**Hand-over after customer visit: drive wheel modules**

The customer supplies running gear to builders of automated guided vehicles. They want a left- and right-hand pair of servo motor drive wheel modules, 500 pairs a year. One module carries our wheel. The other leaves with a bare flange for the builder's own.

**Performance, each module**
- 48 V, 750 W; 51 N m continuous at the wheel, 130 N m for a second at starts
- 1 m/s at full torque, 1.5 m/s lightly loaded
- Wheel load 3,000 N, with 500 N sideways at the floor
- Play at the wheel under 25 arcmin
- Motor position known at switch-on
- A dead vehicle must roll when pushed; the vehicle has its own parking brake

**Fit**
- Wheel 180 mm diameter, with a tread 50 mm wide
- Wheel flange: six M6 on 65 mm, 40 mm pilot, its face 85 mm outboard of the chassis pattern's centreline
- Chassis: four M6 on 120 mm (along travel) by 50 mm, two 6 mm dowels 120 mm apart on the centreline; mounting face 150 mm above the floor
- At most 210 mm of vehicle width, from the wheel's outer face inwards, and 420 mm along travel with the wheel on, leads and plugs apart. The battery sits between the modules.
- Ground clearance at least 25 mm
- Pair with one wheel: 25 kg at most

**Use**
Two shifts on dusty, sometimes wet warehouse floors, 0 to 40 °C. 15,000 hours without relubrication. The builders' fitters have ordinary hand tools.

**Money and shop**
Works cost should stay under 1,900 dollars a pair. We are a machine shop with a partner foundry. We can't grind or lap gear flanks after hardening, and we have no nitriding.

**Design reasoning**

## What the wheel asks of the motor

A 750 W motor at 3,000 rpm gives 2.4 N m. With 90% assumed for the gears, 51 N m needs 51 / (2.4 × 0.9) = 23.6:1, so I take 24:1. The wheel then turns at 125 rpm, or 1.18 m/s. At 1.5 m/s the motor runs at about 3,820 rpm, under its 4,500 limit.

The worst structural case is 3,000 N up at the tread's middle, 110 mm outboard of the chassis centreline, with 500 N sideways at the floor.

## Getting a motor into 210 mm of width

| Choice | Alternative | Why it loses |
|---|---|---|
| Motor along travel, right-angle drive | Motor in line with the axle | Wheel 52 + output bearings 55 + motor 133 = 240 mm, before any gears |
| Spiral bevel pair | Worm pair | Needs about 76% efficiency at 1 m/s, which leaves a worm no margin; a worm near 24:1 also resists pushing |
| Planetary stage on the motor side | Planetary stage on the axle | Its 46.5 mm barrel would take the width from 186 to about 232 mm |
| One symmetric case, turned over | A left and a right case | Two patterns and two sets of fixtures for the same job |

The motor and wheel axes meet at the case's half height. The mounting face lies 60 mm above them and the opposite face 60 mm below. Both carry the chassis holes, so one set of pieces makes both hands. This serves the cost aim directly.

## Splitting 24:1

The first stage is planetary: sun 36, planets 36, ring 108 teeth, module 0.5, giving 4:1. At the motor's 7.2 N m peak each planet takes 7.2 / (3 × 0.009) = 267 N from the sun. The ring teeth are cut into the barrel, which also joins motor and gearbox. The carrier floats on a spline so that the planets share the load.

The second stage is 6 to 36 teeth, giving 6:1. At rated torque the force at the crown's middle radius is 51.8 / 0.0415 = 1.25 kN; at the 130 N m peak, where the servo drive is capped, it is 3.13 kN. The pinion overhangs two 30303 taper roller bearings in a cartridge. One shim sets the pinion's depth and another, under the crown, the backlash.

We can't grind or lap flanks after hardening, so the bevel teeth are ball-milled on a CNC mill, then case hardened, shot-peened to strengthen the roots, and tumbled. Relieved tips and a crowned pinion allow for small errors. This also avoids buying a special gear set.

## Carrying the wheel

Two 32008 taper roller bearings stand back to back in a steel drum. Their load centres are about 38 mm apart, at 29.5 and 67.5 mm from the motor axis. From the wheel load the outer one carries (3,000 × 80.5 + 500 × 90) / 38 = 7.5 kN. The 40 mm shaft sees (3,000 × 42.5 + 500 × 90) / 6,283 = 27 MPa in bending; even tripled at the 0.5 mm shoulder round, that is 82 MPa, against some 350 MPa that 42CrMo4 endures.

At the chassis the case pivots on its outboard edge, 38 mm from the centreline. Each inboard M6 pulls (3,000 × 72 + 500 × 150) / (2 × (63 + 13²/63)) = 2.2 kN on average; the one nearer the wheel pulls 2.2 × 73 / 60 = 2.7 kN, plus 0.9 kN at a 130 N m start. An M6 of grade 8.8, tightened to about 9 kN, holds that.

The wheel is an iron core with a bought press-on tyre, rated 600 kg. The tyre's steel band grips with up to 0.18 mm of interference and stops on a lip.

## Motor, coupling and feedback

The stator, magnet rotor and thermistor are a bought kit. The extruded body is shrunk over the stator. A 6204 bearing locates the rotor in front; a 6202 floats behind on a wave washer.

A slit sleeve and clamp ring grip the 19 mm motor shaft. A hole in the adapter reaches the clamp screw from below, so a fitter can change the motor with hex keys.

An absolute magnetic encoder reads the motor shaft over a 1.5 mm gap. It gives position at switch-on and serves commutation too.

## Leads that never flex with the wheel

Two leads leave a hood on the inboard side: 7 mm for three phases and earth, 5 mm for encoder and thermistor. The hood's bridge clamps them, and crimped ferrules behind the seal take the pull. No cable enters the gear case or crosses a turning joint.

## How 1,000 modules a year are made

| Pieces | Material | Process and what it asks |
|---|---|---|
| Gear case | A356 | Sand cast; 1° draft and a thickened neck to feed the inner flange |
| Wheel core | Ductile iron | Sand cast; 2° draft, bore and tyre seat turned together |
| Drum, pinion cartridge, adjusting ring, motor shaft | C45 | Turned; the bearing seats of drum, cartridge and motor shaft ground |
| Output shaft, barrel, carrier, coupling, clamp ring | 42CrMo4 | Turned from pre-hardened stock; ring and spline broached |
| Bevel gears, planets, sun | 16MnCr5 | Turned; ball-milled or hobbed, case hardened; bevel teeth shot-peened by a contractor |
| Covers, adapter, shields, encoder hub | 6061-T6 | Turned, milled where square |
| Motor body | 6063-T6 | Extruded, bored |
| Shims; keeper plate | Spring steel; DC01 | Laser cut |
| Cable hood; lead seal | PA6-GF30; NBR | Moulded |
| Encoder board | FR4 | Etched, placed |

A die-casting tool for the case would not pay at this volume. Bearings, shaft seals, O-rings, screws, dowels, leads and plugs are bought.

## Building it around the mesh

1. Build the shaft, bearings and seal into the drum. Bolt the drum to the case from inside with eight M5.
2. Bolt on the crown through the rear opening. Wind in the pinion cartridge and hold it with its own two M3.
3. Check backlash and contact; change shims if needed. Two jacking threads free the crown.
4. Add carrier and barrel, grease the planetary stage, and close it with the adapter and four long M4 screws. Grease the bevels and close the cover.
5. Enter the finished motor, tighten its four M6, then the clamp. Fit the wheel.

The motor's rear cover unscrews for access to the encoder without disturbing its zero.

## Check against the brief

- **48 V, 750 W; 51 N m:** not shown yet. 2.4 × 24 × 0.9 = 51.8 N m passes by 1.6% on an assumed efficiency; losses and the motor's heat at 40 °C must be worked out before release, then tested.
- **130 N m at starts:** not shown either. The motor could give 155 N m. I estimate 750 MPa at the bevel roots there, above the 600 MPa that they endure indefinitely as hardened. So the fitting instructions must have the builder cap the vehicle's servo drive at 130 N m, about 50 A. As that still leaves 750 × 130 / 155 = 629 MPa, the teeth are shot-peened, which lifts the roots' limit by about a tenth: 600 × 1.1 = 660 MPa, for all the starts in 15,000 hours. The margin is only 5%, on estimates that leave out reversed loads. The roots must be calculated to ISO 10300 before release, and the teeth enlarged if they fail. The peak is for starts only, and is to be tested.
- **Speeds:** met, 1.18 m/s rated and 1.77 m/s at 4,500 rpm.
- **Wheel loads:** the shaft and the chassis screws hold by the sums above; the case, the drum's screws and the wheel are to be load-tested.
- **Play:** the bevels give 0.18 / 48 rad = 13 arcmin; planetary stage and spline add about 6, so 19 of the 25 allowed. To be tested.
- **Position at switch-on:** met, the encoder is absolute.
- **Pushing when dead:** no worm or brake prevents it; force to be tested.
- **Wheel, flange and chassis interfaces:** met as drawn: wheel 180 × 50 mm; six M6 on 65 mm, 40 mm pilot, face at 85 mm; four M6 on 120 × 50 mm, two 6 mm dowels 120 mm apart, 90 + 60 = 150 mm up.
- **Width:** met, 137 + 49 = 186 mm.
- **Length:** met, 90 + 288 = 378 mm of 420 with the wheel on.
- **Ground clearance:** met, 30 mm against 25.
- **Mass:** the pieces add up to about 22.6 kg, over my 20 kg budget but under 25 kg. To be weighed.
- **15,000 hours:** I estimate 21,000 for the pinion bearings in their worse direction; the other bearings, gears, seals and grease are to be tested. The input seal's track on the coupling, not surface-hardened in the model, must first get 55 HRC like the output's.
- **Dust, water, 0 to 40 °C:** lip seals and O-rings close the gears. The joint between adapter and motor has no O-ring, so only the front bearing's own seals guard the motor there. It must get an O-ring or sealant, then be tested.
- **Hand tools:** met for motor and wheel changes.
- **Cost:** not costed yet; to be done before release. Common pieces for both hands, a sand-cast case, milled bevels and a bought tyre serve it.

Three more weak spots stay open. Unground flanks and a ring left at about 30 HRC may cost noise and wear; flank life must be calculated, and nitriding bought in if it falls short. The planetary stage tolerates little offset, so its spigots are H7/h6; the offset left is still to be added up. Some crowns will need their dowel holes fitted by hand, unless these are masked from carburising and reamed after hardening.

design.py (build123d, millimetres) builds the pieces and their assembly, and ends with product, the parts list, where each made piece names the folder of its shop programs. Its other words: bodies: what moves as one, the first standing still; joins: how the copies of a body hold; joints: a tree, each at 0 in the pose drawn; couples: gears, screws, belts and cables; cables: drawn only; order: each copy with the way it comes from, and how far; show: about six seconds of the product at work; stands: false if it is held, hung or bolted down; mounted: what a wall, door or bench holds; part_of: the larger machine; yearly: how many are made in a year; spec: the ratings, loads, sizes and flows of such a product; drives: what moves each axis; tolerances: datums, sizes and fits that matter, by piece. Part 1 of 3:

FILE: design.py
"""Right-angle servo drive wheel modules, 750 W and 24:1: one of each hand, the far one with its wheel.

The motor drives a clamp coupling, a 4:1 planetary stage and a 6:1 spiral bevel pair, whose crown turns the wheel flange.
Each piece has its origin where the motor axis meets the axle. Round pieces stand along z, which points to the wheel on
the axle and to the encoder on the motor axis. A turned outline is a list of (diameter, z) or (diameter, z, chamfer).
"""
import math

from build123d import *


# ---- The pair
WHEEL_D, WHEEL_W = 180, 50
FAR_X, FAR_Y = 3, 446  # the far module from the near one

# ---- Fits and holes
SLIP = 0.05  # a spigot under its H7 bore, f7
TIGHT = 0.01  # a journal over its bearing's bore, k5, or a close slide under its H7 bore
PRESS = 0.025  # interference of a press fit
RUBBER_PRESS = 0.5  # a rubber plug over its drilled hole
STATOR_PRESS = 0.14  # interference of the stator, over which the body is shrunk at 150 C
TYRE_PRESS = 0.18  # interference of the tyre's band
BOND = 0.04  # play of a bonded seat
EDGE, LEAD, SHOULDER_R = 0.3, 0.6, 0.5  # broken edge, lead-in chamfer, round at a shaft's shoulder
SHIM = 0.46  # nominal; the fitter picks 0.1 to 0.8
CORD, GLAND_W, GLAND_DEEP = 2, 2.65, 1.5  # O-ring cord and its groove
PITCH = {3: 0.5, 4: 0.7, 5: 0.8, 6: 1}  # ISO 261 coarse
TAP_DRILL = {3: 2.5, 4: 3.3, 5: 4.2, 6: 5}
CLEAR = {3: 3.4, 4: 4.3, 5: 5.5, 6: 6.6}
CAP_HEAD = {3: (5.5, 2.5), 4: (7, 3), 5: (8.5, 4), 6: (10, 5)}  # ISO 4762 head and key
POINT = 140  # carbide drill
DOWEL_D, DOWEL_L, DOWEL_SEAT = 6, 16, 5.98  # ISO 8734, and the reamed hole that grips it
CLOCK_D, CLOCK_L, CLOCK_SEAT, CLOCK_PROUD = 3, 16, 2.98, 4.5  # the ISO 8734 dowels that clock the housings
CLOCK_HOLE, CLOCK_ROOM = CLOCK_L - CLOCK_PROUD + 2, (3.1, 7)  # drilled depth of their seat, and the hole in the piece that they clock
# Cap screws are of grade 12.9. Every screw goes in with medium threadlocker, and the gears run in extreme-pressure grease for life

# ---- Bought bearings and seals: bore, outside, width
AXLE_TAPER = dict(bore=40, od=68, t=19, b=19, c=14.5, roller=6.6, n=22, race=13.856, lean=12.358, apex=-114.304, reach=126.157)  # 32008
PINION_TAPER = dict(bore=17, od=47, t=15.25, b=14, c=12, roller=7, n=12, race=10.574, lean=8.682, apex=-96.948, reach=105.992)  # 30303
INPUT_BEARING, FRONT_BEARING, REAR_BEARING = (25, 37, 7), (20, 47, 14), (15, 35, 11)  # 6805, 6204, 6202, each with two seals
NEEDLE_BEARING, NEEDLES, NEEDLE_D, NEEDLE_WALL = (6, 10, 9), 12, 1.5, 0.5  # HK0609
OUTPUT_SEAL, INPUT_SEAL = (80, 100, 10), (25, 40, 7)  # DIN 3760 AS, with a dust lip, and A

# ---- Gear case: x along the motor, y toward the rear cover, z up
CASE_FRONT, CASE_BACK, CASE_TOP, CASE_SIDE = -58.5, 83, 59, 38  # at the parting, y = 0
CASE_DRAFT, CASE_ROUND, CASE_EDGE = 1, 2, 1
BAND, BAND_FROM = 1, 42  # raised bands across both ends
PAD_TOP, PAD_ENDS, PAD_STOCK = 60, (-35, 65), 2  # machined chassis pads
CHASSIS_X, CHASSIS_Y, CHASSIS_SCREW = (-47, 73), 25, (6, 14, 17)  # thread, its depth, drilled depth
DOWEL_PROUD, DOWEL_HOLE = 6, 13
SLOT_Y, SLOT_L, SLOT_W, SLOT_DEEP, SLOT_R = 12.5, 13, 7, 8, 2.5  # small pockets beside the dowels
POCKETS = [(-34, -6, -28, 28), (1, 28, -28, 28), (37, 63, -18, 28)]  # x from, to; y from, to
POCKET_FLOOR, POCKET_R, TUB_D, COLLAR_D, COLLAR_FROM = 31, 4, 110, 114, 15
NECK_D, NECK_END, NECK_BLEND = 112, 60, 3.5
BOSS_SQUARE, BOSS_D, BOSS_H, BOSS_SCREW = 98, 17, 1, (6, 7.5, 10)
PANEL_X, PANEL_W, PANEL_H, PANEL_DEEP = 69, 18, 86, 0.8  # sunk name panel
CAVITY_D, LAND_END, TAPER_FROM, TAPER_TO = 101, -18, 26, 30  # the taper is what milling leaves of the cast pad that feeds the inner flange
NECK_FLOOR, NECK_SPOT_D, NECK_BORE, NECK_SEAT = 44, 96.6, 78, 52  # inner flange for the drum
INPUT_SEAT, INPUT_RECESS_D, CARTRIDGE_D = 77, 70.4, 54
THROAT_D, THROAT_END = 50, 52.7  # the cartridge's bore steps down before it reaches the land of the cover's O-ring

# ---- Rear cover
COVER_D, COVER_T, COVER_PLAY = 113, 7, 0.2
COVER_SPIGOT_D, COVER_SPIGOT_END, COVER_GLAND = 97, -23, -28.5
COVER_PCD, COVER_SCREWS, COVER_SINK, COVER_SCREW = 104, 6, (7.4, 4.3), (4, 9, 11.5)
JACK_PCD, JACK_SCREW = 104, 3
RECESS_D, RECESS_BAND, RECESS_LOW_D, RECESS_STEP = 81, -32.5, 72, -14
CAP_D, CAP_T, CAP_DIMPLE, NOSE_D, NOSE_END = 65, 8, (20, 1), 68.6, 9.5  # the cap's face lies on the motor axis
COVER_SEAT = COVER_T - CASE_SIDE
COVER_OUT = [(COVER_D, -CASE_SIDE, EDGE), (COVER_D, COVER_SEAT, EDGE), (COVER_SPIGOT_D - 2 * SLIP, COVER_SEAT), (COVER_SPIGOT_D - 2 * SLIP, COVER_SPIGOT_END, LEAD),
             (RECESS_D + 3, COVER_SPIGOT_END), (RECESS_LOW_D + 6, RECESS_STEP + 2), (NOSE_D, RECESS_STEP + 4), (NOSE_D, NOSE_END, LEAD)]
COVER_IN = [(RECESS_D, -CASE_SIDE, EDGE), (RECESS_D, RECESS_BAND), (RECESS_LOW_D, RECESS_STEP), (CAP_D, RECESS_STEP, 1), (CAP_D, CAP_T), (CAP_D - 4, CAP_T), (CAP_D - 4, NOSE_END)]

# ---- Output drum and shaft
DRUM_FACE, DRUM_GAP, DRUM_CHAMFER = 83, 0.2, 1.5
DRUM_SPIGOT_D, DRUM_GLAND, SLEEVE_D, SLEEVE_END = 100, 55, 77, 29.5
DRUM_PCD, DRUM_SCREWS, DRUM_SCREW = 87, 8, (5, 9.5, 12.5)
OUTER_CUP, INNER_CUP, DRUM_RIB_D = 52.5, 44.5, 60  # the cups stand back to back on a rib that leaves each cage 4 mm
SEAL_FLOOR = DRUM_FACE - OUTPUT_SEAL[2] - 0.5
OUTER_CONE, INNER_CONE = OUTER_CUP + AXLE_TAPER["t"], INNER_CUP - AXLE_TAPER["t"]
FLANGE_D, FLANGE_FACE, FLANGE_BACK = OUTPUT_SEAL[0], 85, OUTER_CONE
FLANGE_LEAD_D, FLANGE_TRACK = 76.5, FLANGE_BACK + 3  # a cone opens the seal's lips; the track is hardened to 55 HRC
PILOT_D, PILOT_END, NUB_D, NUB_END, NUB_SCREW = 40, 90, 38, 96, (6, 12, 15)
WHEEL_PCD, WHEEL_SCREWS, WHEEL_SCREW = 65, 6, (6, 9.6, 12.2)
JOURNAL_D, DRUM_BORE = AXLE_TAPER["bore"] + PRESS, AXLE_TAPER["od"] - PRESS
CROWN_PILOT_D, CROWN_PILOT_END, CROWN_SEAT, CROWN_PCD, CROWN_SCREW = 14, 11, 17, 26, (6, 12, 15)
CROWN_DOWEL_TOP, CROWN_JACK = 12, 5  # two M5 threads jack the crown off its dowels
AXLE_THREAD_D, AXLE_PITCH, AXLE_END = 40, 1.5, CROWN_SEAT + SHIM  # M40 x 1.5
AXLE_RELIEF = (37.6, INNER_CONE + 0.3, 2.65)  # root, from, width
RING_D, RING_T, RING_HOLE, RING_HOLES_AT, RING_SET_SCREW = 56, 7.5, (4, 5), (45, 135, 225, 315), 4  # adjusting ring
DRUM_OUT = [(SLEEVE_D, SLEEVE_END, LEAD), (SLEEVE_D, NECK_SEAT), (DRUM_SPIGOT_D - SLIP, NECK_SEAT, LEAD), (DRUM_SPIGOT_D - SLIP, NECK_END + DRUM_GAP),
            (NECK_D, NECK_END + DRUM_GAP, EDGE), (NECK_D, DRUM_FACE, DRUM_CHAMFER)]
DRUM_IN = [(DRUM_BORE, SLEEVE_END, LEAD), (DRUM_BORE, INNER_CUP), (DRUM_RIB_D, INNER_CUP), (DRUM_RIB_D, OUTER_CUP), (DRUM_BORE, OUTER_CUP),
           (DRUM_BORE, FLANGE_BACK - 1, LEAD), (FLANGE_D + 3, FLANGE_BACK - 1), (FLANGE_D + 3, SEAL_FLOOR), (OUTPUT_SEAL[1], SEAL_FLOOR), (OUTPUT_SEAL[1], DRUM_FACE, LEAD)]
AXLE_OUT = [(CROWN_PILOT_D - TIGHT, CROWN_PILOT_END, LEAD), (CROWN_PILOT_D - TIGHT, AXLE_END), (AXLE_THREAD_D, AXLE_END, 1), (AXLE_THREAD_D, AXLE_RELIEF[1] + 0.5),
            (JOURNAL_D, AXLE_RELIEF[1] + 2), (JOURNAL_D, FLANGE_BACK), (FLANGE_LEAD_D, FLANGE_BACK), (FLANGE_D, FLANGE_TRACK),
            (FLANGE_D, FLANGE_FACE, LEAD), (PILOT_D - SLIP, FLANGE_FACE), (PILOT_D - SLIP, PILOT_END, 0.5), (NUB_D, PILOT_END), (NUB_D, NUB_END, LEAD)]
RING_OUT = [(RING_D, INNER_CONE - RING_T, EDGE), (RING_D, INNER_CONE, EDGE)]
RING_IN = [(AXLE_THREAD_D, INNER_CONE - RING_T), (AXLE_THREAD_D, INNER_CONE)]

# ---- Spiral bevel pair, 6:1, with fully rounded roots, relieved tips and a crowned pinion
# The teeth are ball-milled, hardened, shot-peened and tumbled, where a gear works would generate and lap them
PINION_TEETH, CROWN_TEETH, SPIRAL, PRESSURE = 6, 36, 35, 20
HEEL, TOE = 48, 35  # from the axle
BEVEL_SHIFT, BEVEL_DEPTH, PINION_FOOT, CROWN_FOOT = 0.5, 1.4, 0.2, 1.02  # in modules; a root's round begins this far under the pitch cone
BEVEL_BACKLASH, CROWNING, TIP_RELIEF = 0.18, 0.015, 0.02  # mm at the heel
ROOT_SHARE, RELIEF_SHARE = 0.25, 0.15  # of the way from the middle of a gap to a tip
BEVEL_MODULE = 2 * HEEL / CROWN_TEETH
CONE_DISTANCE = BEVEL_MODULE * math.hypot(PINION_TEETH, CROWN_TEETH) / 2
CROWN_WEB, CROWN_BACK, CROWN_RECESS_D, CROWN_ROUND = 10.5, 20.5, RING_D + 4, 0.8
TIP_END, GAP_END, WAIST_D, PINION_SHOULDER, HEAD_D = HEEL - 0.5, 49, 18.8, 51, 22.6  # the pinion's tooth gaps run out in a waist before its shoulder


def bevel(teeth, mate, shift, foot, crowning, hand):
    """The cone angles of one gear of the pair, half a tooth gap at its pitch cone, and its twist; in radians."""
    pitch, step = math.atan2(teeth, mate), BEVEL_MODULE / CONE_DISTANCE
    slope = math.tan(math.radians(PRESSURE)) / math.cos(math.radians(SPIRAL))
    return dict(teeth=teeth, pitch=pitch, base=math.asin(math.sin(pitch) / math.hypot(1, slope)), tip=pitch + step * (BEVEL_DEPTH / 2 + shift), foot=pitch - step * foot,
                gap=(math.pi / 2 - 2 * shift * slope + BEVEL_BACKLASH / 2 / BEVEL_MODULE) / teeth, crowning=crowning,
                twist=hand * math.tan(math.radians(SPIRAL)) / math.sin(pitch), first=math.pi / teeth * (hand < 0))


PINION = bevel(PINION_TEETH, CROWN_TEETH, BEVEL_SHIFT, PINION_FOOT, CROWNING, -1)
CROWN = bevel(CROWN_TEETH, PINION_TEETH, -BEVEL_SHIFT, CROWN_FOOT, 0, 1)
CROWN_OUT = [(2 * HEEL, HEEL / math.tan(CROWN["tip"]), LEAD), (2 * HEEL, CROWN_BACK, LEAD)]
CROWN_IN = [(2 * TOE, TOE / math.tan(CROWN["tip"])), (2 * TOE, CROWN_WEB), (CROWN_PILOT_D, CROWN_WEB, EDGE), (CROWN_PILOT_D, CROWN_SEAT, LEAD),
            (CROWN_RECESS_D, CROWN_SEAT), (CROWN_RECESS_D, CROWN_BACK, EDGE)]

# ---- Pinion cartridge
HEAD_CUP = PINION_SHOULDER + PINION_TAPER["t"]
TAIL_CUP = HEAD_CUP + 2
TAIL_CONE = TAIL_CUP + PINION_TAPER["t"]
SHANK_D, SHANK_PITCH, SHANK_END, SHANK_RELIEF = 17, 1, 91.7, (15.4, TAIL_CONE - 2.5, 2)  # M17 x 1
PINION_JOURNAL_D, CARTRIDGE_BORE = PINION_TAPER["bore"] + TIGHT, PINION_TAPER["od"] - PRESS
LOCKNUT_D, LOCKNUT_T = 28, 7.4
SPLINE_TEETH, SPLINE_FROM, SPLINE_TO, SPLINE_NECK_D, SPLINE_PLAY = 29, 99, 103.5, 13, 0.02
MODULE, BACKLASH = 0.5, 0.04  # of the spur gears and the spline
SPLINE_D = MODULE * (SPLINE_TEETH + 2)
PINION_OUT = [*[(2 * z * math.tan(PINION["tip"]), z) for z in (TOE, TIP_END)], (WAIST_D, GAP_END), (HEAD_D, PINION_SHOULDER - EDGE), (HEAD_D, PINION_SHOULDER), (PINION_JOURNAL_D, PINION_SHOULDER),
              (PINION_JOURNAL_D, SHANK_RELIEF[1] + 0.5), (SHANK_D, SHANK_RELIEF[1] + 1.5), (SHANK_D, SHANK_END - (SHANK_D - SPLINE_D) / 2), (SPLINE_D, SHANK_END), (SPLINE_D, SPLINE_TO, EDGE)]
SPLINE_NECK = (SPLINE_NECK_D, SHANK_END, SPLINE_FROM - SHANK_END)  # the hob runs out here
BARREL_D, BARREL_FROM, BARREL_TO = 70, 82.5, 129
BARREL_BORE, TIE_PCD, TIE_SCREW, TIE_L = 56, 62.5, (4, 11.5, 14), 70
BARREL_SPIGOT_D = BARREL_BORE - TIGHT  # the spigots of cartridge and adapter, H7/h6, which keep pinion, ring and sun in line
CARTRIDGE_FROM, CARTRIDGE_TO, CARTRIDGE_RIB_D, CARTRIDGE_MOUTH_D, CARTRIDGE_GLANDS = 53.5, 98, 41, 49, (66, 84.5)  # its spigot guides the barrel before the teeth meet
CARTRIDGE_PCD, CARTRIDGE_SCREW, CARTRIDGE_SINK = 62, (3, 9.5, 12), (5.8, 3.3)  # its own two screws keep the pinion's setting
CLOCK_AT, CASE_CLOCK_FROM, PIN_SLOT_W, PIN_SLOT_FLOOR = 22.5, 71.5, 6.35, 95  # the dowels stand between the tie screws; the carrier's pin is driven through the slot
CARTRIDGE_SEAT, CARTRIDGE_FLANGE_D = INPUT_SEAT + SHIM, BARREL_D - 0.4
CARTRIDGE_OUT = [(CARTRIDGE_D - SLIP, CARTRIDGE_FROM, LEAD), (CARTRIDGE_D - SLIP, CARTRIDGE_SEAT), (CARTRIDGE_FLANGE_D, CARTRIDGE_SEAT, EDGE), (CARTRIDGE_FLANGE_D, BARREL_FROM, EDGE),
                 (BARREL_SPIGOT_D, BARREL_FROM), (BARREL_SPIGOT_D, CARTRIDGE_TO, LEAD)]
CARTRIDGE_IN = [(CARTRIDGE_BORE, CARTRIDGE_FROM, LEAD), (CARTRIDGE_BORE, HEAD_CUP), (CARTRIDGE_RIB_D, HEAD_CUP), (CARTRIDGE_RIB_D, TAIL_CUP), (CARTRIDGE_BORE, TAIL_CUP),
                (CARTRIDGE_BORE, TAIL_CONE - 1, LEAD), (CARTRIDGE_MOUTH_D, TAIL_CONE - 1), (CARTRIDGE_MOUTH_D, CARTRIDGE_TO, EDGE)]

# ---- Planetary stage, 4:1
SUN_TEETH, PLANET_TEETH, PLANETS = 36, 36, 3
RING_TEETH, ORBIT = SUN_TEETH + 2 * PLANET_TEETH, MODULE * (SUN_TEETH + PLANET_TEETH) / 2
RING_FROM, RING_TO, RING_TIP_D, RING_LEAD = 101, 115, MODULE * (RING_TEETH - 1.8), 1.5
CARRIER_D, CARRIER_FROM, CARRIER_TO, CARRIER_HUB_D, CARRIER_MOUTH_D = 50, 100, 118, 24, 25
WINDOW_FROM, WINDOW_TO, WINDOW_W, WINDOW_R = 104, 115, 26, 3.3
SPLINE_TIP_D = MODULE * (SPLINE_TEETH - 2) + 0.1
PIN_D, PIN_L, PIN_PLAY = 3, 16, 0.1  # ISO 8752, across the pinion's neck: the carrier floats on its spline, so that the planets share the load
WASHER_D, WASHER_T, PLANET_PLAY = 12, 0.5, 0.2  # DIN 988 thrust washers
PLANET_BORE = NEEDLE_BEARING[1] - 0.016  # N6, which closes the cup to a running fit on a 6 mm roller
PLANET_FROM, PLANET_TO = WINDOW_FROM + WASHER_T + PLANET_PLAY / 2, WINDOW_TO - WASHER_T - PLANET_PLAY / 2
SUN_FROM, SUN_TO, SUN_BORE, SUN_PRESS = 104.3, 115.3, 10, 0.02
KEY_W, KEY_L, KEY_SINK, KEYWAY_TO, KEY_AT = 3, 10, 1.8, 6.4, 45  # DIN 6885 A 3 x 3 x 10, and its angle from the coupling's slit
BARREL_OUT = [(BARREL_D, BARREL_FROM, EDGE), (BARREL_D, BARREL_TO, EDGE)]
BARREL_IN = [(BARREL_BORE, BARREL_FROM, LEAD), (BARREL_BORE, RING_FROM), (RING_TIP_D, RING_FROM + RING_LEAD), (RING_TIP_D, RING_TO), (BARREL_BORE, RING_TO), (BARREL_BORE, BARREL_TO, LEAD)]
CARRIER_OUT = [(CARRIER_HUB_D, SHANK_END, EDGE), (CARRIER_HUB_D, CARRIER_FROM), (CARRIER_D, CARRIER_FROM, EDGE), (CARRIER_D, CARRIER_TO, EDGE)]
CARRIER_IN = [(SPLINE_TIP_D, SHANK_END, EDGE), (SPLINE_TIP_D, SPLINE_TO), (CARRIER_MOUTH_D, SPLINE_TO), (CARRIER_MOUTH_D, CARRIER_TO, LEAD)]
PLANET_OUT = [(MODULE * (PLANET_TEETH + 2), PLANET_FROM, EDGE), (MODULE * (PLANET_TEETH + 2), PLANET_TO, LEAD)]
PLANET_IN = [(PLANET_BORE, PLANET_FROM, EDGE), (PLANET_BORE, PLANET_TO, EDGE)]
SUN_OUT = [(MODULE * (SUN_TEETH + 2), SUN_FROM, LEAD), (MODULE * (SUN_TEETH + 2), SUN_TO)]
SUN_IN = [(SUN_BORE, SUN_FROM, EDGE), (SUN_BORE, SUN_TO, LEAD)]
RATIO_1, RATIO_2 = 1 + RING_TEETH / SUN_TEETH, CROWN_TEETH / PINION_TEETH

# ---- Adapter and coupling. The motor face is that of an 80 mm servo: pilot 70 x 3, 4 x M6 on 90, shaft 19 x 35
FRAME, MOTOR_FACE, MOTOR_PILOT_D, MOTOR_PILOT_H, MOTOR_PCD, SHAFT_D, SHAFT_L = 80, 155, 70, 3, 90, 19, 35
ADAPTER_D, ADAPTER_TAPER, ADAPTER_NOTCH_DEEP, MOTOR_SCREW = 105, 8, 1.5, (6, 14, 17)
ADAPTER_NOSE, ADAPTER_GLAND, ADAPTER_FLOOR, ADAPTER_RIB_D, INPUT_AT = 118.7, 123, 137.5, 34, 127.5
INPUT_END = INPUT_AT + INPUT_BEARING[2]
BORE_CLIP, SHAFT_CLIP = (38.2, 1.5, 1.6, -2.3), (24.2, 1.2, 1.3, 1.5)  # BR 37 and WR 25, without lugs, so that they pass each other: groove, ring, groove width, breadth
COLLET_D, COLLET_FROM, COLLET_TO, COLLET_SLIT, SLIT_FROM, COUPLING_FLOOR = 22, 139, 150, 2.2, 138, MOTOR_FACE - SHAFT_L - 0.5
LIP_LEAD_D, LIP_LEAD_FROM, TRACK_FROM, TRACK_TO, INPUT_COLLAR_D = 22, 116.4, 119.6, 126.2, 28  # a cone of 25 degrees opens the seal's lip, as DIN 3760 asks
CLAMP_D, CLAMP_FROM, CLAMP_W, CLAMP_SLIT, CLAMP_SCREW, CLAMP_SEAT, CLAMP_NOTCH = 50, COLLET_FROM, 10, 1.5, 5, 13, 10.3
CLAMP_PIN_D, CLAMP_PIN_L, CLAMP_PIN_TIP = 2, 10, SHAFT_D / 2 + 0.3  # ISO 8752; it stands in the collet's slit and clocks the ring
BALANCE_D, BALANCE_R, BALANCE_AT = 6, 18.3, (162, 197, 232)  # holes that balance the notch
ACCESS_OFFSET, ACCESS_AT, ACCESS_D, PLUG_HEAD = 15, CLAMP_FROM + CLAMP_W / 2, 9, (11, 1.5)
ADAPTER_OUT = [(BARREL_SPIGOT_D, ADAPTER_NOSE, LEAD), (BARREL_SPIGOT_D, BARREL_TO), (ADAPTER_D, BARREL_TO, ADAPTER_TAPER), (ADAPTER_D, MOTOR_FACE, EDGE)]
ADAPTER_IN = [(INPUT_SEAL[1], ADAPTER_NOSE, LEAD), (INPUT_SEAL[1], INPUT_AT - 1.5), (ADAPTER_RIB_D, INPUT_AT - 1.5), (ADAPTER_RIB_D, INPUT_AT), (INPUT_BEARING[1], INPUT_AT),
              (INPUT_BEARING[1], ADAPTER_FLOOR, EDGE), (MOTOR_PILOT_D, ADAPTER_FLOOR), (MOTOR_PILOT_D, MOTOR_FACE, LEAD)]
COUPLING_OUT = [(SUN_BORE + SUN_PRESS, SUN_FROM, EDGE), (SUN_BORE + SUN_PRESS, SUN_TO), (LIP_LEAD_D, SUN_TO, EDGE), (LIP_LEAD_D, LIP_LEAD_FROM), (INPUT_SEAL[0], TRACK_FROM), (INPUT_SEAL[0], TRACK_TO),
                (INPUT_COLLAR_D, TRACK_TO, EDGE), (INPUT_COLLAR_D, INPUT_AT, EDGE), (INPUT_BEARING[0] + TIGHT, INPUT_AT), (INPUT_BEARING[0] + TIGHT, COLLET_FROM, EDGE),
                (COLLET_D - TIGHT, COLLET_FROM), (COLLET_D - TIGHT, COLLET_TO, EDGE)]
COUPLING_IN = [(0, SUN_FROM), (0, COUPLING_FLOOR), (SHAFT_D, COUPLING_FLOOR), (SHAFT_D, COLLET_TO, EDGE)]
CLAMP_OUT = [(CLAMP_D, CLAMP_FROM, EDGE), (CLAMP_D, CLAMP_FROM + CLAMP_W, EDGE)]
CLAMP_IN = [(COLLET_D, CLAMP_FROM, EDGE), (COLLET_D, CLAMP_FROM + CLAMP_W, EDGE)]

# ---- Motor: x is the side of the leads
BODY, BODY_FROM, BODY_TO, MOTOR_BACK, DISC_D, DISC_H = 78, 163, 253, 285, 68, 3
LABEL_DEEP, LABEL_D, LABEL_L, LABEL_R, LABELS = 0.3, 60, 34, 2.5, ((260, 9), (275.5, 14))  # sunk seats of the labels: on the cover, and at (z, width) on the rear shield
FLANGE_R, RELIEF_R, BODY_R, MOTOR_SINK = 6, 6, 2.5, (11, 2.5)  # corners of the flange, reliefs round its screws, edges of the body, counterbores
FLUTES, FLUTE_W, FLUTE_DEEP = (10.5, 14.5, 18.5), 1.6, 0.8  # to each side of a face's middle
NOTCH_AT, NOTCH_W, NOTCH_DEEP, NOTCH_IN = 21, 7, 3, 2.5  # pry notches in the flange and the adapter
STAY_X, STAY_Y, STAY_SCREW, STAY_SINK = 21, 34, (3, 9.5, 12), (6, 4)  # the screws at both ends of the body
BODY_BORE, STATOR_D, STATOR_FROM, STACK, STATOR_BORE, STATOR_TEETH, END_TURNS = 70, 72, 186, 45, 43.2, 12, 8
ROTOR_D, ROTOR_BORE, MAGNETS, MAGNET_T = 42, 22, 10, 3
FRONT_AT, SHIELD_SPIGOT, SHIELD_HUB_D, FRONT_GLAND, FRONT_LAND_D = 157, 7, 64, 165, 41.5
FRONT_END = FRONT_AT + FRONT_BEARING[2]
KEEPER_T, KEEPER_BORE, KEEPER_PCD, KEEPER_SCREW = 1.9, 42.5, 55.5, (3, 7.5, 10)  # it goes on over the magnets
REAR_D, REAR_FROM, REAR_TO, REAR_HUB_D, REAR_HUB_FROM, REAR_GLAND, WAVE_H = 74, 248, 255.5, 42, 240, 249.3, 1.7  # the rear shield's spigot, wall and hub
REAR_AT, REAR_CLOCK_SPOT = BODY_TO - WAVE_H - REAR_BEARING[2], (-STAY_Y, -STAY_X)
WIRE_R, WIRE_HOLE_AT, WIRE_HOLE_D, WIRE_BUSH_BORE = 26.4, (-14, 14), 8, 6  # where the stator's wires pass the rear shield's wall
EARTH_SPOT, LUG_D, LUG_T, LUG_BARREL, LUG_L = (0, -25), 6, 0.75, (4, 4.8), 9  # the earth core's ring terminal
COLLAR_ON_SHAFT, TAIL_D, TAIL_FROM, TAIL_TO, FLAT_FROM, FLAT_AT = 26, 8, BODY_TO - 0.5, 259.5, 254, 3.5  # the hub's set screw bears on the flat
ROOM_D, LID_THREAD_D, LID_PITCH, LID_THREAD_FROM, LID_LAND_D, LID_LAND_FROM = 62, 63, 1, 273.5, 64, 280  # the encoder's room; the cover screws into it with M63 x 1
LID_END, LID_GLAND, LID_RELIEF, LID_HOLLOW_D = 274.5, 281.5, (61.5, 278.5, 2), 56
POST_PCD, POST_H, POST_AF, POST_THREAD, POST_AT = 46, 12, 5.5, 6, (60, 180, 300)
BOARD_D, BOARD_T, BOARD_HOLE, BOARD_AT = 54, 1.6, 3.2, REAR_TO + POST_H
SENSOR_H, AIR_GAP, MAGNET_D, MAGNET_H, MAGNET_SEAT_D = 0.9, 1.5, 6, 3, 6.1  # the MA732 angle sensor and its magnet
HUB_D, HUB_NOSE_D, HUB_NOSE_FROM, HUB_SET_SCREW, HUB_SET_AT = 16, 9, 261.5, 3, 256.5  # the hub stops on the shaft's shoulder
HUB_TO = BOARD_AT - SENSOR_H - AIR_GAP
SHIELD_D = 2 * (math.sqrt(2) * (FRAME / 2 - FLANGE_R) + FLANGE_R)
FRONT_OUT = [(MOTOR_PILOT_D - SLIP, MOTOR_FACE - MOTOR_PILOT_H, LEAD), (MOTOR_PILOT_D - SLIP, MOTOR_FACE), (SHIELD_D + 1, MOTOR_FACE), (SHIELD_D + 1, BODY_FROM), (STATOR_D - SLIP, BODY_FROM),
             (STATOR_D - SLIP, BODY_FROM + SHIELD_SPIGOT, LEAD), (SHIELD_HUB_D, BODY_FROM + SHIELD_SPIGOT), (SHIELD_HUB_D, FRONT_END, EDGE)]
FRONT_IN = [(SHAFT_D + 2, MOTOR_FACE - MOTOR_PILOT_H, EDGE), (SHAFT_D + 2, FRONT_AT - 1), (FRONT_LAND_D, FRONT_AT - 1), (FRONT_LAND_D, FRONT_AT), (FRONT_BEARING[1], FRONT_AT), (FRONT_BEARING[1], FRONT_END, EDGE)]
BODY_IN = [(STATOR_D, BODY_FROM, LEAD), (STATOR_D, BODY_FROM + SHIELD_SPIGOT + 1), (BODY_BORE, BODY_FROM + SHIELD_SPIGOT + 1), (BODY_BORE, STATOR_FROM), (STATOR_D - STATOR_PRESS, STATOR_FROM),
           (STATOR_D - STATOR_PRESS, REAR_FROM - 0.5, LEAD), (REAR_D, REAR_FROM - 0.5), (REAR_D, BODY_TO, LEAD)]
REAR_OUT = [(REAR_HUB_D, REAR_HUB_FROM, EDGE), (REAR_HUB_D, REAR_FROM), (REAR_D - SLIP, REAR_FROM, LEAD), (REAR_D - SLIP, BODY_TO)]
REAR_IN = [(REAR_BEARING[1], REAR_HUB_FROM, LEAD), (REAR_BEARING[1], BODY_TO), (HUB_D + 4, BODY_TO), (HUB_D + 4, REAR_TO, EDGE), (ROOM_D, REAR_TO), (ROOM_D, LID_THREAD_FROM),
           (LID_THREAD_D, LID_THREAD_FROM), (LID_THREAD_D, LID_LAND_FROM), (LID_LAND_D, LID_LAND_FROM), (LID_LAND_D, MOTOR_BACK, LEAD)]
LID_OUT = [(LID_THREAD_D, LID_END, LEAD), (LID_THREAD_D, LID_LAND_FROM), (LID_LAND_D - SLIP, LID_LAND_FROM + 0.8), (LID_LAND_D - SLIP, MOTOR_BACK), (DISC_D, MOTOR_BACK, EDGE), (DISC_D, MOTOR_BACK + DISC_H, 1)]
LID_IN = [(LID_HOLLOW_D, LID_END, EDGE), (LID_HOLLOW_D, MOTOR_BACK), (0, MOTOR_BACK), (0, MOTOR_BACK + DISC_H - LABEL_DEEP), (LABEL_D, MOTOR_BACK + DISC_H - LABEL_DEEP), (LABEL_D, MOTOR_BACK + DISC_H)]
SHAFT_OUT = [(SHAFT_D - TIGHT, MOTOR_FACE - SHAFT_L, LEAD), (SHAFT_D - TIGHT, MOTOR_FACE + 0.5), (FRONT_BEARING[0] + TIGHT, MOTOR_FACE + 0.5, EDGE), (FRONT_BEARING[0] + TIGHT, FRONT_END),
             (COLLAR_ON_SHAFT, FRONT_END, EDGE), (COLLAR_ON_SHAFT, STATOR_FROM, EDGE), (ROTOR_BORE - BOND, STATOR_FROM), (ROTOR_BORE - BOND, STATOR_FROM + STACK + 1, LEAD), (SHAFT_D, STATOR_FROM + STACK + 1),
             (SHAFT_D, REAR_AT, EDGE), (REAR_BEARING[0] + TIGHT, REAR_AT), (REAR_BEARING[0] + TIGHT, TAIL_FROM, LEAD), (TAIL_D - TIGHT, TAIL_FROM), (TAIL_D - TIGHT, TAIL_TO, EDGE)]
HUB_OUT = [(HUB_D, TAIL_FROM, EDGE), (HUB_D, HUB_NOSE_FROM, EDGE), (HUB_NOSE_D, HUB_NOSE_FROM), (HUB_NOSE_D, HUB_TO, EDGE)]
HUB_IN = [(TAIL_D, TAIL_FROM, LEAD), (TAIL_D, TAIL_TO + 0.5), (0, TAIL_TO + 0.5), (0, HUB_TO - MAGNET_H), (MAGNET_SEAT_D, HUB_TO - MAGNET_H), (MAGNET_SEAT_D, HUB_TO, EDGE)]

# ---- Cable hood, leads and plugs. The hood lies on z = 0, with x along the motor
HOOD_AT, HOOD_L, HOOD_W, HOOD_T, HOOD_H, HOOD_WALL, HOOD_DRAFT = 268.5, 29, 38, 3, 10, 2, 2
HUMP_L, HUMP_W, HUMP_R, HOOD_SCREW_X, HOOD_SCREW_Y, HOOD_SCREW = 22, 24, 3.5, 9, 15.5, (3, 5.8, 7.1)
HOLLOW = (HUMP_L - 2 * HOOD_WALL, HUMP_W - 2 * HOOD_WALL, HUMP_R - HOOD_WALL)
PORT_X, PORT_L, PORT_W, PORT_R = -2, 13, 19, 3.3  # the window under the hood
SEAL_SEAT = (HUMP_L + 0.4, HUMP_W + 0.4, HUMP_R + 0.2)  # sunk round the window by one gland's depth
BLOCK_FROM, BLOCK_TALL, BLOCK_WIDE = 5, 1, 0.6  # the seal's block and its excess over the hollow
BRIDGE_X, BRIDGE_L, BRIDGE_W, BRIDGE_H = 10.5, 6, 21, 9  # between two screws, the hood's bridge clamps the leads on the shield
LEAD_Y, POWER_D, SIGNAL_D, LEAD_GRIP = 5, 7, 5, 0.9  # seal and bridge squeeze the leads to this share
FERRULE_L, FERRULE_WALL = 3, 0.5  # crimped on each sheath behind the seal, so that it can't be pulled out
SHEATH_FROM, SHEATH_OUT = HOOD_AT + BLOCK_FROM - FERRULE_L, HOOD_AT + HOOD_L / 2
SHEATH, POWER_CORE, SIGNAL_CORE, SOCKET_PITCH = 0.55, 2.4, 0.9, 1.25
PLUG_NUT, PLUG_BODY, PLUG_RING, PLUG_NOSE, PLUG_GRIP = (23, 14), (22, 24), (26, 13), (18, 6), 20  # diameter, length; the lead's depth in it
POWER_CONTACTS, SIGNAL_CONTACTS = (4, 3.5), (9, 1)  # count, diameter
PLUG_X, PLUG_Y, PLUG_AT, PLUG_SWING = 55, 12, 298, 22  # the glands; the plugs swing back toward the gear case
POWER, SIGNAL = (-1, POWER_D, 1), (1, SIGNAL_D, 6)  # side, diameter, splay of the plug in degrees

# ---- Wheel: a press-on tyre of cast polyurethane on a steel band, and an iron core
BAND_D, BAND_BORE, TREAD_EDGE = 136, 130, 1.5
CORE_RIM, CORE_LIP, CORE_WEB, CORE_HUB_D, CORE_HUB_T, CORE_DRAFT = 5, 2, 8, 82, 12, 2  # the tyre stops on the lip
WHEEL_END = FLANGE_FACE + WHEEL_W
CORE_D, CORE_END = BAND_BORE + TYRE_PRESS, WHEEL_END + CORE_LIP
CORE_OUT = [(CORE_D - 1, FLANGE_FACE), (CORE_D, FLANGE_FACE + 2), (CORE_D, WHEEL_END), (BAND_D, WHEEL_END), (BAND_D, CORE_END, EDGE)]

# ---- Ratings
MOTOR_NM, MOTOR_PEAK_NM, MOTOR_RPM, MOTOR_TOP_RPM, EFFICIENCY = 2.4, 7.2, 3000, 4500, 0.9
WHEEL_PEAK_NM = 130  # the servo drive's cap, which spares the bevel roots
WHEEL_LOAD, SIDE_LOAD = 3000, 500  # N

ON_FLOOR, HANGING = (Align.CENTER, Align.CENTER, Align.MIN), (Align.CENTER, Align.CENTER, Align.MAX)
AXLE, MOTOR = Rot(90, 0, 0), Plane.YZ.location  # the two axes in the case
FLIP = Rot(180, 0, 0)


def outline(outside, inside=None):
    """The closed half section (radius, z) of a turned piece, with its chamfers cut."""
    ring = outside + (inside or [(0, outside[0][1]), (0, outside[-1][1])])[::-1]
    points = []
    for before, here, after in zip(ring[-1:] + ring[:-1], ring, ring[1:] + ring[:1]):
        at = Vector(here[0] / 2, here[1])
        ends = [at + (Vector(p[0] / 2, p[1]) - at).normalized() * here[2] for p in (before, after)] if len(here) > 2 else [at]
        points += [(p.X, p.Y) for p in ends]
    return points


def section(outside, inside=None, grooves=(), inner_grooves=()):
    """The sketch that is revolved about z. A groove is (root diameter, from z, width)."""
    with BuildSketch(Plane.XZ) as half:
        Polygon(*outline(outside, inside), align=None)
        for root, z, width in grooves:
            with Locations((root / 2, z)):
                Rectangle(10, width, align=Align.MIN, mode=Mode.SUBTRACT)
        for root, z, width in inner_grooves:
            with Locations((0, z)):
                Rectangle(root / 2, width, align=Align.MIN, mode=Mode.SUBTRACT)
    return half.sketch


def bore_section(inside):
    """The sketch of a bore alone; its mouths flare by their chamfers."""
    wide = max(p[0] for p in inside) + 10
    wall = outline([(wide, inside[0][1]), (wide, inside[-1][1])], inside)[2:]
    with BuildSketch(Plane.XZ) as half:
        Polygon(*wall, (0, wall[-1][1]), (0, wall[0][1]), align=None)
    return half.sketch


def circles_at(part, *corners):
    """The circular edges at these (diameter, z) of a turned piece."""
    return [e for e in part.edges().filter_by(GeomType.CIRCLE) if any(abs(e.radius - d / 2) + abs(e.arc_center.Z - z) < 0.01 for d, z in corners)]


def gland(bore, z):
    """The groove for an O-ring that seals in this bore."""
    return bore - 2 * GLAND_DEEP, z, GLAND_W


def blind_hole(d, depth, thread=0, thread_depth=0):
    """A drilled hole down from z = 0, to the drill's tip, and its thread."""
    shoulder = d / 2 / math.tan(math.radians(POINT / 2)) - depth
    mouth = [(thread, -thread_depth), (thread, 0)] if thread else [(d, -EDGE), (d + 2 * EDGE, 0)]
    with BuildPart() as hole:
        with BuildSketch(Plane.XZ):
            Polygon((0, 0), (0, -depth), (d / 2, shoulder), *[(d / 2, -thread_depth)] * bool(thread), *[(w / 2, z) for w, z in mouth], align=None)
        revolve(axis=Axis.Z)
    return hole.part


def tapped_hole(screw):
    return blind_hole(TAP_DRILL[screw[0]], screw[2], screw[0], screw[1])


def polar(r, angle, z=0):
    return r * math.cos(math.radians(angle)), r * math.sin(math.radians(angle)), z


def circle_of(pcd, count, first=0):
    """The (x, y) of the holes on a pitch circle."""
    return [polar(pcd / 2, first + 360 * k / count)[:2] for k in range(count)]


def on_face(spots, z, down=False):
    """Places on the face at z; their own z points out of the face, which looks down or up."""
    return [Pos(x, y, z) * (FLIP if down else Rot()) for x, y in spots]


COVER_SPOTS, JACK_SPOTS = circle_of(COVER_PCD, COVER_SCREWS, 90), circle_of(JACK_PCD, 2)
DRUM_SPOTS, WHEEL_SPOTS = circle_of(DRUM_PCD, DRUM_SCREWS, 22.5), circle_of(WHEEL_PCD, WHEEL_SCREWS, 90)
CROWN_SPOTS, CROWN_DOWEL_SPOTS, CROWN_JACK_SPOTS = circle_of(CROWN_PCD, 4), circle_of(CROWN_PCD, 2, 45), circle_of(CROWN_PCD, 2, 135)
BOSS_SPOTS = [(i * BOSS_SQUARE / 2, j * BOSS_SQUARE / 2) for i, j in ((1, 1), (-1, 1), (-1, -1), (1, -1))]
CHASSIS_SPOTS, DOWEL_SPOTS = [(x, j * CHASSIS_Y) for x in CHASSIS_X for j in (-1, 1)], [(x, 0) for x in CHASSIS_X]
SLOT_SPOTS = [(x, j * SLOT_Y) for x in CHASSIS_X for j in (-1, 1)]
TIE_SPOTS, MOTOR_SPOTS, PLANET_SPOTS = circle_of(TIE_PCD, 4, 45), circle_of(MOTOR_PCD, 4, 45), circle_of(2 * ORBIT, PLANETS)
CARTRIDGE_SPOTS, CLOCK_SPOTS = circle_of(CARTRIDGE_PCD, 2, 90), circle_of(TIE_PCD, 1, CLOCK_AT)
STAY_SPOTS = [(i * STAY_X, j * STAY_Y) for i, j in ((1, 1), (-1, 1), (-1, -1), (1, -1))]
KEEPER_SPOTS, POST_SPOTS = circle_of(KEEPER_PCD, 3, 90), [polar(POST_PCD / 2, a)[:2] for a in POST_AT]
WIRE_SPOTS = [polar(WIRE_R, a)[:2] for a in WIRE_HOLE_AT]
HOOD_SPOTS = [(i * HOOD_SCREW_X, j * HOOD_SCREW_Y) for i, j in ((1, 1), (-1, 1), (-1, -1), (1, -1))]
HOOD = Plane((BODY / 2, 0, HOOD_AT), x_dir=(0, 0, 1), z_dir=(1, 0, 0)).location  # on the motor's rear shield
HOOD_LEADS = [(LEAD_Y, LEAD_GRIP * POWER_D), (-LEAD_Y, LEAD_GRIP * SIGNAL_D)]  # y on the hood, diameter as squeezed


# ---- Teeth
def spur_gap(teeth, inner, outer, play):
    """Three (radius, angle from the gap's middle) on an involute flank; play widens the gap."""
    pitch, alpha = MODULE * teeth / 2, math.radians(PRESSURE)
    involute = lambda r: math.tan(a := math.acos(min(pitch * math.cos(alpha) / r, 1))) - a
    return [(r, math.degrees((math.pi * MODULE / 2 + play) / 2 / pitch + involute(r) - involute(pitch))) for r in (inner, (inner + outer) / 2, outer)]


def spur_sketch(teeth, root_d, tip_d, play, z):
    """An involute wheel with a tooth on x."""
    flank, step = spur_gap(teeth, root_d / 2, tip_d / 2, play), 360 / teeth
    with BuildSketch(Plane.XY.offset(z)) as wheel:
        edges = []
        for k in range(teeth):
            falling, rising = ([polar(r, (k + 0.5) * step + side * a) for r, a in flank] for side in (-1, 1))
            edges += [Edge.make_three_point_arc(*falling[::-1]), Edge.make_line(falling[0], rising[0]), Edge.make_three_point_arc(*rising),
                      Edge.make_line(rising[-1], polar(tip_d / 2, (k + 1.5) * step - flank[-1][1]))]
        add(Face(Wire(edges)))
    return wheel.sketch


def tooth_gaps(teeth, play, z):
    """What a hob takes from a blank."""
    with BuildSketch(Plane.XY.offset(z)) as gaps:
        Circle(MODULE * (teeth + 4) / 2)
        add(Pos(0, 0, -z) * spur_sketch(teeth, MODULE * (teeth - 2.5), MODULE * (teeth + 2.2), play, z), mode=Mode.SUBTRACT)
    return gaps.sketch


def half_gap(gear, cone):
    """The angle from the middle of a gap to its flank, a spherical involute."""
    base = gear["base"]
    involute = lambda a: math.acos(math.cos(a) / math.cos(base)) / math.sin(base) - math.acos(math.tan(base) / math.tan(a))
    return gear["gap"] + involute(cone) - involute(gear["pitch"])


def root_round(gear, share):
    """Cone angle and half gap on the round, which is a circle square to the spiral, from the root (0) to the flank's foot (1)."""
    foot, half = gear["foot"], half_gap(gear, gear["foot"])
    square = math.sin(foot) / math.hypot(1, gear["twist"] * math.sin(foot))
    sweep = math.atan2(1e-6, square * (half_gap(gear, foot + 1e-6) - half))
    radius = half / math.sin(sweep)
    return foot - square * radius * (math.cos(share * sweep) - math.cos(sweep)), radius * math.sin(share * sweep)


def gap_point(gear, across, distance):
    """A point of the first tooth gap, which winds along a logarithmic spiral. across runs from -1 at one tip through the root to 1 at the next."""
    share = abs(across)
    if share < ROOT_SHARE:
        cone, half = root_round(gear, share / ROOT_SHARE)
    else:
        cone = gear["foot"] + (gear["tip"] - gear["foot"]) * (share - ROOT_SHARE) / (1 - ROOT_SHARE)
        half = half_gap(gear, cone)
    crowning = gear["crowning"] * ((2 * distance - TOE - HEEL) / (HEEL - TOE)) ** 2 * min(share / ROOT_SHARE, 1)
    relief = TIP_RELIEF * max(1 - (1 - share) / RELIEF_SHARE, 0) ** 2
    half += (crowning + relief) / (CONE_DISTANCE * math.sin(cone))
    turn = gear["first"] + gear["twist"] * math.log(2 * distance / (TOE + HEEL)) + math.copysign(half, across)
    return Vector(math.sin(cone) * math.cos(turn), math.sin(cone) * math.sin(turn), math.cos(cone)) * distance


def gap_section(gear, normal, offset):
    """The outline of the first tooth gap in a plane: flank, round and flank. It reaches a little past the tips."""
    def point(across):
        distance = offset
        for _ in range(12):
            distance *= offset / gap_point(gear, across, distance).dot(normal)
        return gap_point(gear, across, distance)
    spans = [(-1.02, -ROOT_SHARE), (-ROOT_SHARE, ROOT_SHARE), (ROOT_SHARE, 1.02)]
    sides = [Edge.make_spline([point(a + (b - a) * k / 12) for k in range(13)], parameters=list(range(13))) for a, b in spans]
    left, right = point(-1.02), point(1.02)
    middle = (left + right) / 2
    return Wire([*sides, Edge.make_three_point_arc(right, middle + (middle - point(0)) / 2, left)])


def crown_gap():
    middles = [gap_point(CROWN, 0, TOE - 1 + (HEEL - TOE + 5) * k / 5) for k in range(6)]
    return Solid.make_loft([gap_section(CROWN, Vector(m.X, m.Y).normalized(), math.hypot(m.X, m.Y)) for m in middles])


def pinion_gap():
    return Solid.make_loft([gap_section(PINION, Vector(0, 0, 1), TOE - 0.5 + (GAP_END - TOE + 0.5) * k / 9) for k in range(10)])

# ---- Angle gearbox
def case_corners(shrink):
    """The case's outline round the axle, with stock on the pads, drawn in by the draft."""
    top, pad, front, back = CASE_TOP - shrink, PAD_TOP + PAD_STOCK - shrink, CASE_FRONT + shrink, CASE_BACK - shrink
    upper = [(back, BAND_FROM - BAND), (back + BAND, BAND_FROM), (back + BAND, pad - PAD_STOCK - CASE_ROUND), (back + BAND - PAD_STOCK - CASE_ROUND, pad), (PAD_ENDS[1] + 2, pad), (PAD_ENDS[1] - 1, top),
             (PAD_ENDS[0] + 1, top), (PAD_ENDS[0] - 2, pad), (front - BAND + PAD_STOCK + CASE_ROUND, pad), (front - BAND, pad - PAD_STOCK - CASE_ROUND), (front - BAND, BAND_FROM), (front, BAND_FROM - BAND)]
    return upper + [(x, -z) for x, z in upper[::-1]]


def case_block():
    """The outside as it leaves the sand, without the neck."""
    lean = CASE_SIDE * math.tan(math.radians(CASE_DRAFT))
    levels = [(-CASE_SIDE, lean + CASE_EDGE), (CASE_EDGE - CASE_SIDE, lean), (0, 0), (CASE_SIDE - CASE_EDGE, lean), (CASE_SIDE, lean + CASE_EDGE)]
    with BuildPart() as block:
        for y, shrink in levels:
            with BuildSketch(Plane.XZ.offset(y)):
                Polygon(*case_corners(shrink), align=None)
        loft(ruled=True)
        with BuildSketch(Plane.XZ.offset(CASE_SIDE - CASE_EDGE)):
            with Locations(*BOSS_SPOTS):
                Circle(BOSS_D / 2)
        extrude(amount=CASE_EDGE + BOSS_H, taper=15)
        with BuildSketch(Plane.XZ.offset(-CASE_SIDE)):
            with Locations((PANEL_X, 0)):
                RectangleRounded(PANEL_W, PANEL_H, 2)
        extrude(amount=PANEL_DEEP, taper=20, mode=Mode.SUBTRACT)
    return block.part


def case_neck(d, end):
    """The neck toward the wheel; its blend runs out in the case's top, bottom and front."""
    with BuildPart() as neck:
        revolve(section([(d + 2 * NECK_BLEND, CASE_SIDE - 2 * CASE_EDGE), (d + 2 * NECK_BLEND, CASE_SIDE), (d, CASE_SIDE + NECK_BLEND), (NECK_D, end, EDGE)]), Axis.Z)
        with BuildSketch(Plane.XY.offset(CASE_SIDE - 2 * CASE_EDGE)):
            Polygon(*case_corners(CASE_SIDE * math.tan(math.radians(CASE_DRAFT)) + 0.1), align=None)
        extrude(amount=end, taper=CASE_DRAFT, mode=Mode.INTERSECT)
    return AXLE * neck.part


def case_pockets():
    """The three pockets of the top; their floors follow the gear room."""
    with BuildPart() as pockets:
        with BuildSketch(Plane.XY.offset(POCKET_FLOOR)):
            for x0, x1, y0, y1 in POCKETS:
                with Locations(((x0 + x1) / 2, (y0 + y1) / 2)):
                    RectangleRounded(x1 - x0, y1 - y0, POCKET_R)
        extrude(amount=PAD_TOP + 2 * PAD_STOCK - POCKET_FLOOR)
        fillet(pockets.edges().group_by(Axis.Z)[0], POCKET_R - 1)
        tub = [(COLLAR_D, -CASE_SIDE), (COLLAR_D, -COLLAR_FROM), (TUB_D, 2 - COLLAR_FROM), (TUB_D, CASE_SIDE)]
        revolve(AXLE * section(tub), Axis.Y, mode=Mode.SUBTRACT)
    return pockets.part


def make_gear_case():
    recess_d = COVER_D + COVER_PLAY
    room = [(recess_d, -CASE_SIDE), (recess_d, COVER_SEAT), (COVER_SPIGOT_D, COVER_SEAT, LEAD), (COVER_SPIGOT_D, LAND_END), (CAVITY_D, LAND_END + 2), (CAVITY_D, TAPER_FROM),
            (NECK_SPOT_D, TAPER_TO), (NECK_SPOT_D, NECK_FLOOR), (NECK_BORE, NECK_FLOOR), (NECK_BORE, NECK_SEAT), (DRUM_SPIGOT_D, NECK_SEAT), (DRUM_SPIGOT_D, NECK_END, LEAD)]
    inlet = [(THROAT_D, TOE), (THROAT_D, THROAT_END), (CARTRIDGE_D, THROAT_END), (CARTRIDGE_D, INPUT_SEAT, LEAD), (INPUT_RECESS_D, INPUT_SEAT), (INPUT_RECESS_D, CASE_BACK + BAND)]
    pockets = case_pockets()
    with BuildPart() as case:
        add(case_block())
        add(case_neck(NECK_D + 0.8, NECK_END))
        Box(400, 400, 2 * PAD_TOP, mode=Mode.INTERSECT)  # the pads are faced
        add([pockets, mirror(pockets, Plane.XY, mode=Mode.PRIVATE)], mode=Mode.SUBTRACT)
        revolve(AXLE * bore_section(room), Axis.Y, mode=Mode.SUBTRACT)
        revolve(MOTOR * bore_section(inlet), Axis.X, mode=Mode.SUBTRACT)
        for way in (1, -1):  # either face goes under the chassis, which gives the two hands
            with BuildSketch(Plane.XY.offset(way * PAD_TOP)):
                with Locations(*SLOT_SPOTS):
                    RectangleRounded(SLOT_W, SLOT_L, SLOT_R)
            extrude(amount=-way * SLOT_DEEP, mode=Mode.SUBTRACT)
            with Locations(*on_face(CHASSIS_SPOTS, way * PAD_TOP, way < 0)):
                add(tapped_hole(CHASSIS_SCREW), mode=Mode.SUBTRACT)
            with Locations(*on_face(DOWEL_SPOTS, way * PAD_TOP, way < 0)):
                add(blind_hole(DOWEL_SEAT, DOWEL_HOLE), mode=Mode.SUBTRACT)
        for axis, places, screw in ((AXLE, on_face(BOSS_SPOTS, CASE_SIDE + BOSS_H), BOSS_SCREW), (AXLE, on_face(COVER_SPOTS, COVER_SEAT, True), COVER_SCREW),
                                    (MOTOR, on_face(TIE_SPOTS, INPUT_SEAT), TIE_SCREW), (MOTOR, on_face(CARTRIDGE_SPOTS, INPUT_SEAT), CARTRIDGE_SCREW)):
            with Locations(*[axis * place for place in places]):
                add(tapped_hole(screw), mode=Mode.SUBTRACT)
        with Locations(*[MOTOR * place for place in on_face(CLOCK_SPOTS, INPUT_SEAT)]):
            add(blind_hole(CLOCK_SEAT, INPUT_SEAT - CASE_CLOCK_FROM + 2), mode=Mode.SUBTRACT)
        with Locations(*[AXLE * place for place in on_face(DRUM_SPOTS, NECK_FLOOR)]):
            Cylinder(CLEAR[DRUM_SCREW[0]] / 2, NECK_SEAT - NECK_FLOOR, align=ON_FLOOR, mode=Mode.SUBTRACT)
    return case.part


def make_rear_cover():
    with BuildPart() as cover:
        revolve(section(COVER_OUT, COVER_IN, [gland(COVER_SPIGOT_D, COVER_GLAND)]), Axis.Z)
        with Locations(*on_face(COVER_SPOTS, -CASE_SIDE, True)):
            CounterBoreHole(CLEAR[COVER_SCREW[0]] / 2, COVER_SINK[0] / 2, COVER_SINK[1], COVER_T)
        with Locations(*on_face(JACK_SPOTS, -CASE_SIDE, True)):
            Hole(JACK_SCREW / 2, COVER_T)  # tapped, to jack the cover off
    return cover.part


def make_output_drum():
    with BuildPart() as drum:
        revolve(section(DRUM_OUT, DRUM_IN, [gland(DRUM_SPIGOT_D, DRUM_GLAND)]), Axis.Z)
        with Locations(*on_face(DRUM_SPOTS, NECK_SEAT, True)):
            add(tapped_hole(DRUM_SCREW), mode=Mode.SUBTRACT)
    return drum.part


def make_output_shaft():
    with BuildPart() as shaft:
        revolve(section(AXLE_OUT, None, [AXLE_RELIEF]), Axis.Z)
        fillet(circles_at(shaft, (JOURNAL_D, FLANGE_BACK)), SHOULDER_R)
        for places, hole in ((on_face(WHEEL_SPOTS, FLANGE_FACE), tapped_hole(WHEEL_SCREW)), (on_face([(0, 0)], NUB_END), tapped_hole(NUB_SCREW)),
                             (on_face(CROWN_SPOTS, AXLE_END, True), tapped_hole(CROWN_SCREW)), (on_face(CROWN_DOWEL_SPOTS, AXLE_END, True), blind_hole(DOWEL_SEAT, DOWEL_HOLE))):
            with Locations(*places):
                add(hole, mode=Mode.SUBTRACT)
    return shaft.part


def radial(r, z, angle=0):
    """A place at radius r whose own z points outward."""
    return Rot(0, 0, angle) * Pos(r, 0, z) * Rot(0, 90, 0)


def make_adjusting_ring():
    with BuildPart() as ring:
        revolve(section(RING_OUT, RING_IN), Axis.Z)
        with Locations(*[radial(RING_D / 2, INNER_CONE - RING_T / 2, a) for a in RING_HOLES_AT]):
            Hole(RING_HOLE[0] / 2, RING_HOLE[1])  # for a pin spanner
        with Locations(radial(RING_D / 2, INNER_CONE - RING_T / 2)):
            Hole(RING_SET_SCREW / 2, RING_D / 4)
    return ring.part


def make_crown_gear():
    with BuildPart() as crown:
        revolve(section(CROWN_OUT, CROWN_IN), Axis.Z)
        fillet(circles_at(crown, (2 * TOE, CROWN_WEB), (CROWN_RECESS_D, CROWN_SEAT)), CROWN_ROUND)
        with PolarLocations(0, CROWN_TEETH):
            add(crown_gap(), mode=Mode.SUBTRACT)
        with Locations(*on_face(CROWN_SPOTS, CROWN_WEB)):
            Hole(CLEAR[CROWN_SCREW[0]] / 2)
        with Locations(*on_face(CROWN_DOWEL_SPOTS, CROWN_WEB)):
            Hole(DOWEL_D / 2)
        with Locations(*on_face(CROWN_JACK_SPOTS, CROWN_WEB)):
            Hole(CROWN_JACK / 2)
    return crown.part


def make_pinion_shaft():
    with BuildPart() as pinion:
        revolve(section(PINION_OUT, None, [SHANK_RELIEF, SPLINE_NECK]), Axis.Z)
        fillet(circles_at(pinion, (PINION_JOURNAL_D, PINION_SHOULDER), (WAIST_D, GAP_END)), SHOULDER_R)
        with PolarLocations(0, PINION_TEETH):
            add(pinion_gap(), mode=Mode.SUBTRACT)
        extrude(tooth_gaps(SPLINE_TEETH, SPLINE_PLAY, SPLINE_FROM), SPLINE_TO - SPLINE_FROM, dir=(0, 0, 1), mode=Mode.SUBTRACT)
    return pinion.part


CARRIER_PIN = Pos((SPLINE_NECK_D + PIN_D) / 2 + 1.5 * PIN_PLAY, 0, SPLINE_FROM - PIN_D / 2 - PIN_PLAY) * Rot(-90, 0, 0)


def make_pinion_cartridge():
    with BuildPart() as cartridge:
        revolve(section(CARTRIDGE_OUT, CARTRIDGE_IN, [gland(CARTRIDGE_D, CARTRIDGE_GLANDS[0]), gland(BARREL_BORE, CARTRIDGE_GLANDS[1])]), Axis.Z)
        with Locations(*on_face(TIE_SPOTS, BARREL_FROM)):
            Hole(CLEAR[TIE_SCREW[0]] / 2)
        with Locations(*on_face(CARTRIDGE_SPOTS, BARREL_FROM)):
            CounterBoreHole(CLEAR[CARTRIDGE_SCREW[0]] / 2, CARTRIDGE_SINK[0] / 2, CARTRIDGE_SINK[1], BARREL_FROM - CARTRIDGE_SEAT)
        with Locations(*on_face(CLOCK_SPOTS, BARREL_FROM)):
            Hole(CLOCK_ROOM[0] / 2)
        with Locations((CARRIER_PIN.position.X, 0, PIN_SLOT_FLOOR)):
            Box(PIN_SLOT_W, BARREL_D, CARTRIDGE_TO - PIN_SLOT_FLOOR, align=ON_FLOOR, mode=Mode.SUBTRACT)
    return cartridge.part


def flat_ring(od, bore, thickness, holes):
    """holes are (spots, diameter)."""
    with BuildPart() as ring:
        with BuildSketch():
            Circle(od / 2)
            Circle(bore / 2, mode=Mode.SUBTRACT)
            for spots, d in holes:
                with Locations(*spots):
                    Circle(d / 2, mode=Mode.SUBTRACT)
        extrude(amount=thickness)
    return ring.part


CROWN_SHIM = (AXLE_THREAD_D - 3, CROWN_PILOT_D + 0.8, SHIM, [(CROWN_SPOTS + CROWN_JACK_SPOTS, CLEAR[CROWN_SCREW[0]]), (CROWN_DOWEL_SPOTS, DOWEL_D + 0.3)])  # sets the backlash
PINION_SHIM = (CARTRIDGE_FLANGE_D, CARTRIDGE_D + 0.4, SHIM,  # sets the pinion's depth
               [(TIE_SPOTS, CLEAR[TIE_SCREW[0]] + 0.5), (CARTRIDGE_SPOTS, CLEAR[CARTRIDGE_SCREW[0]] + 0.5), (CLOCK_SPOTS, CLOCK_D + 0.3)])
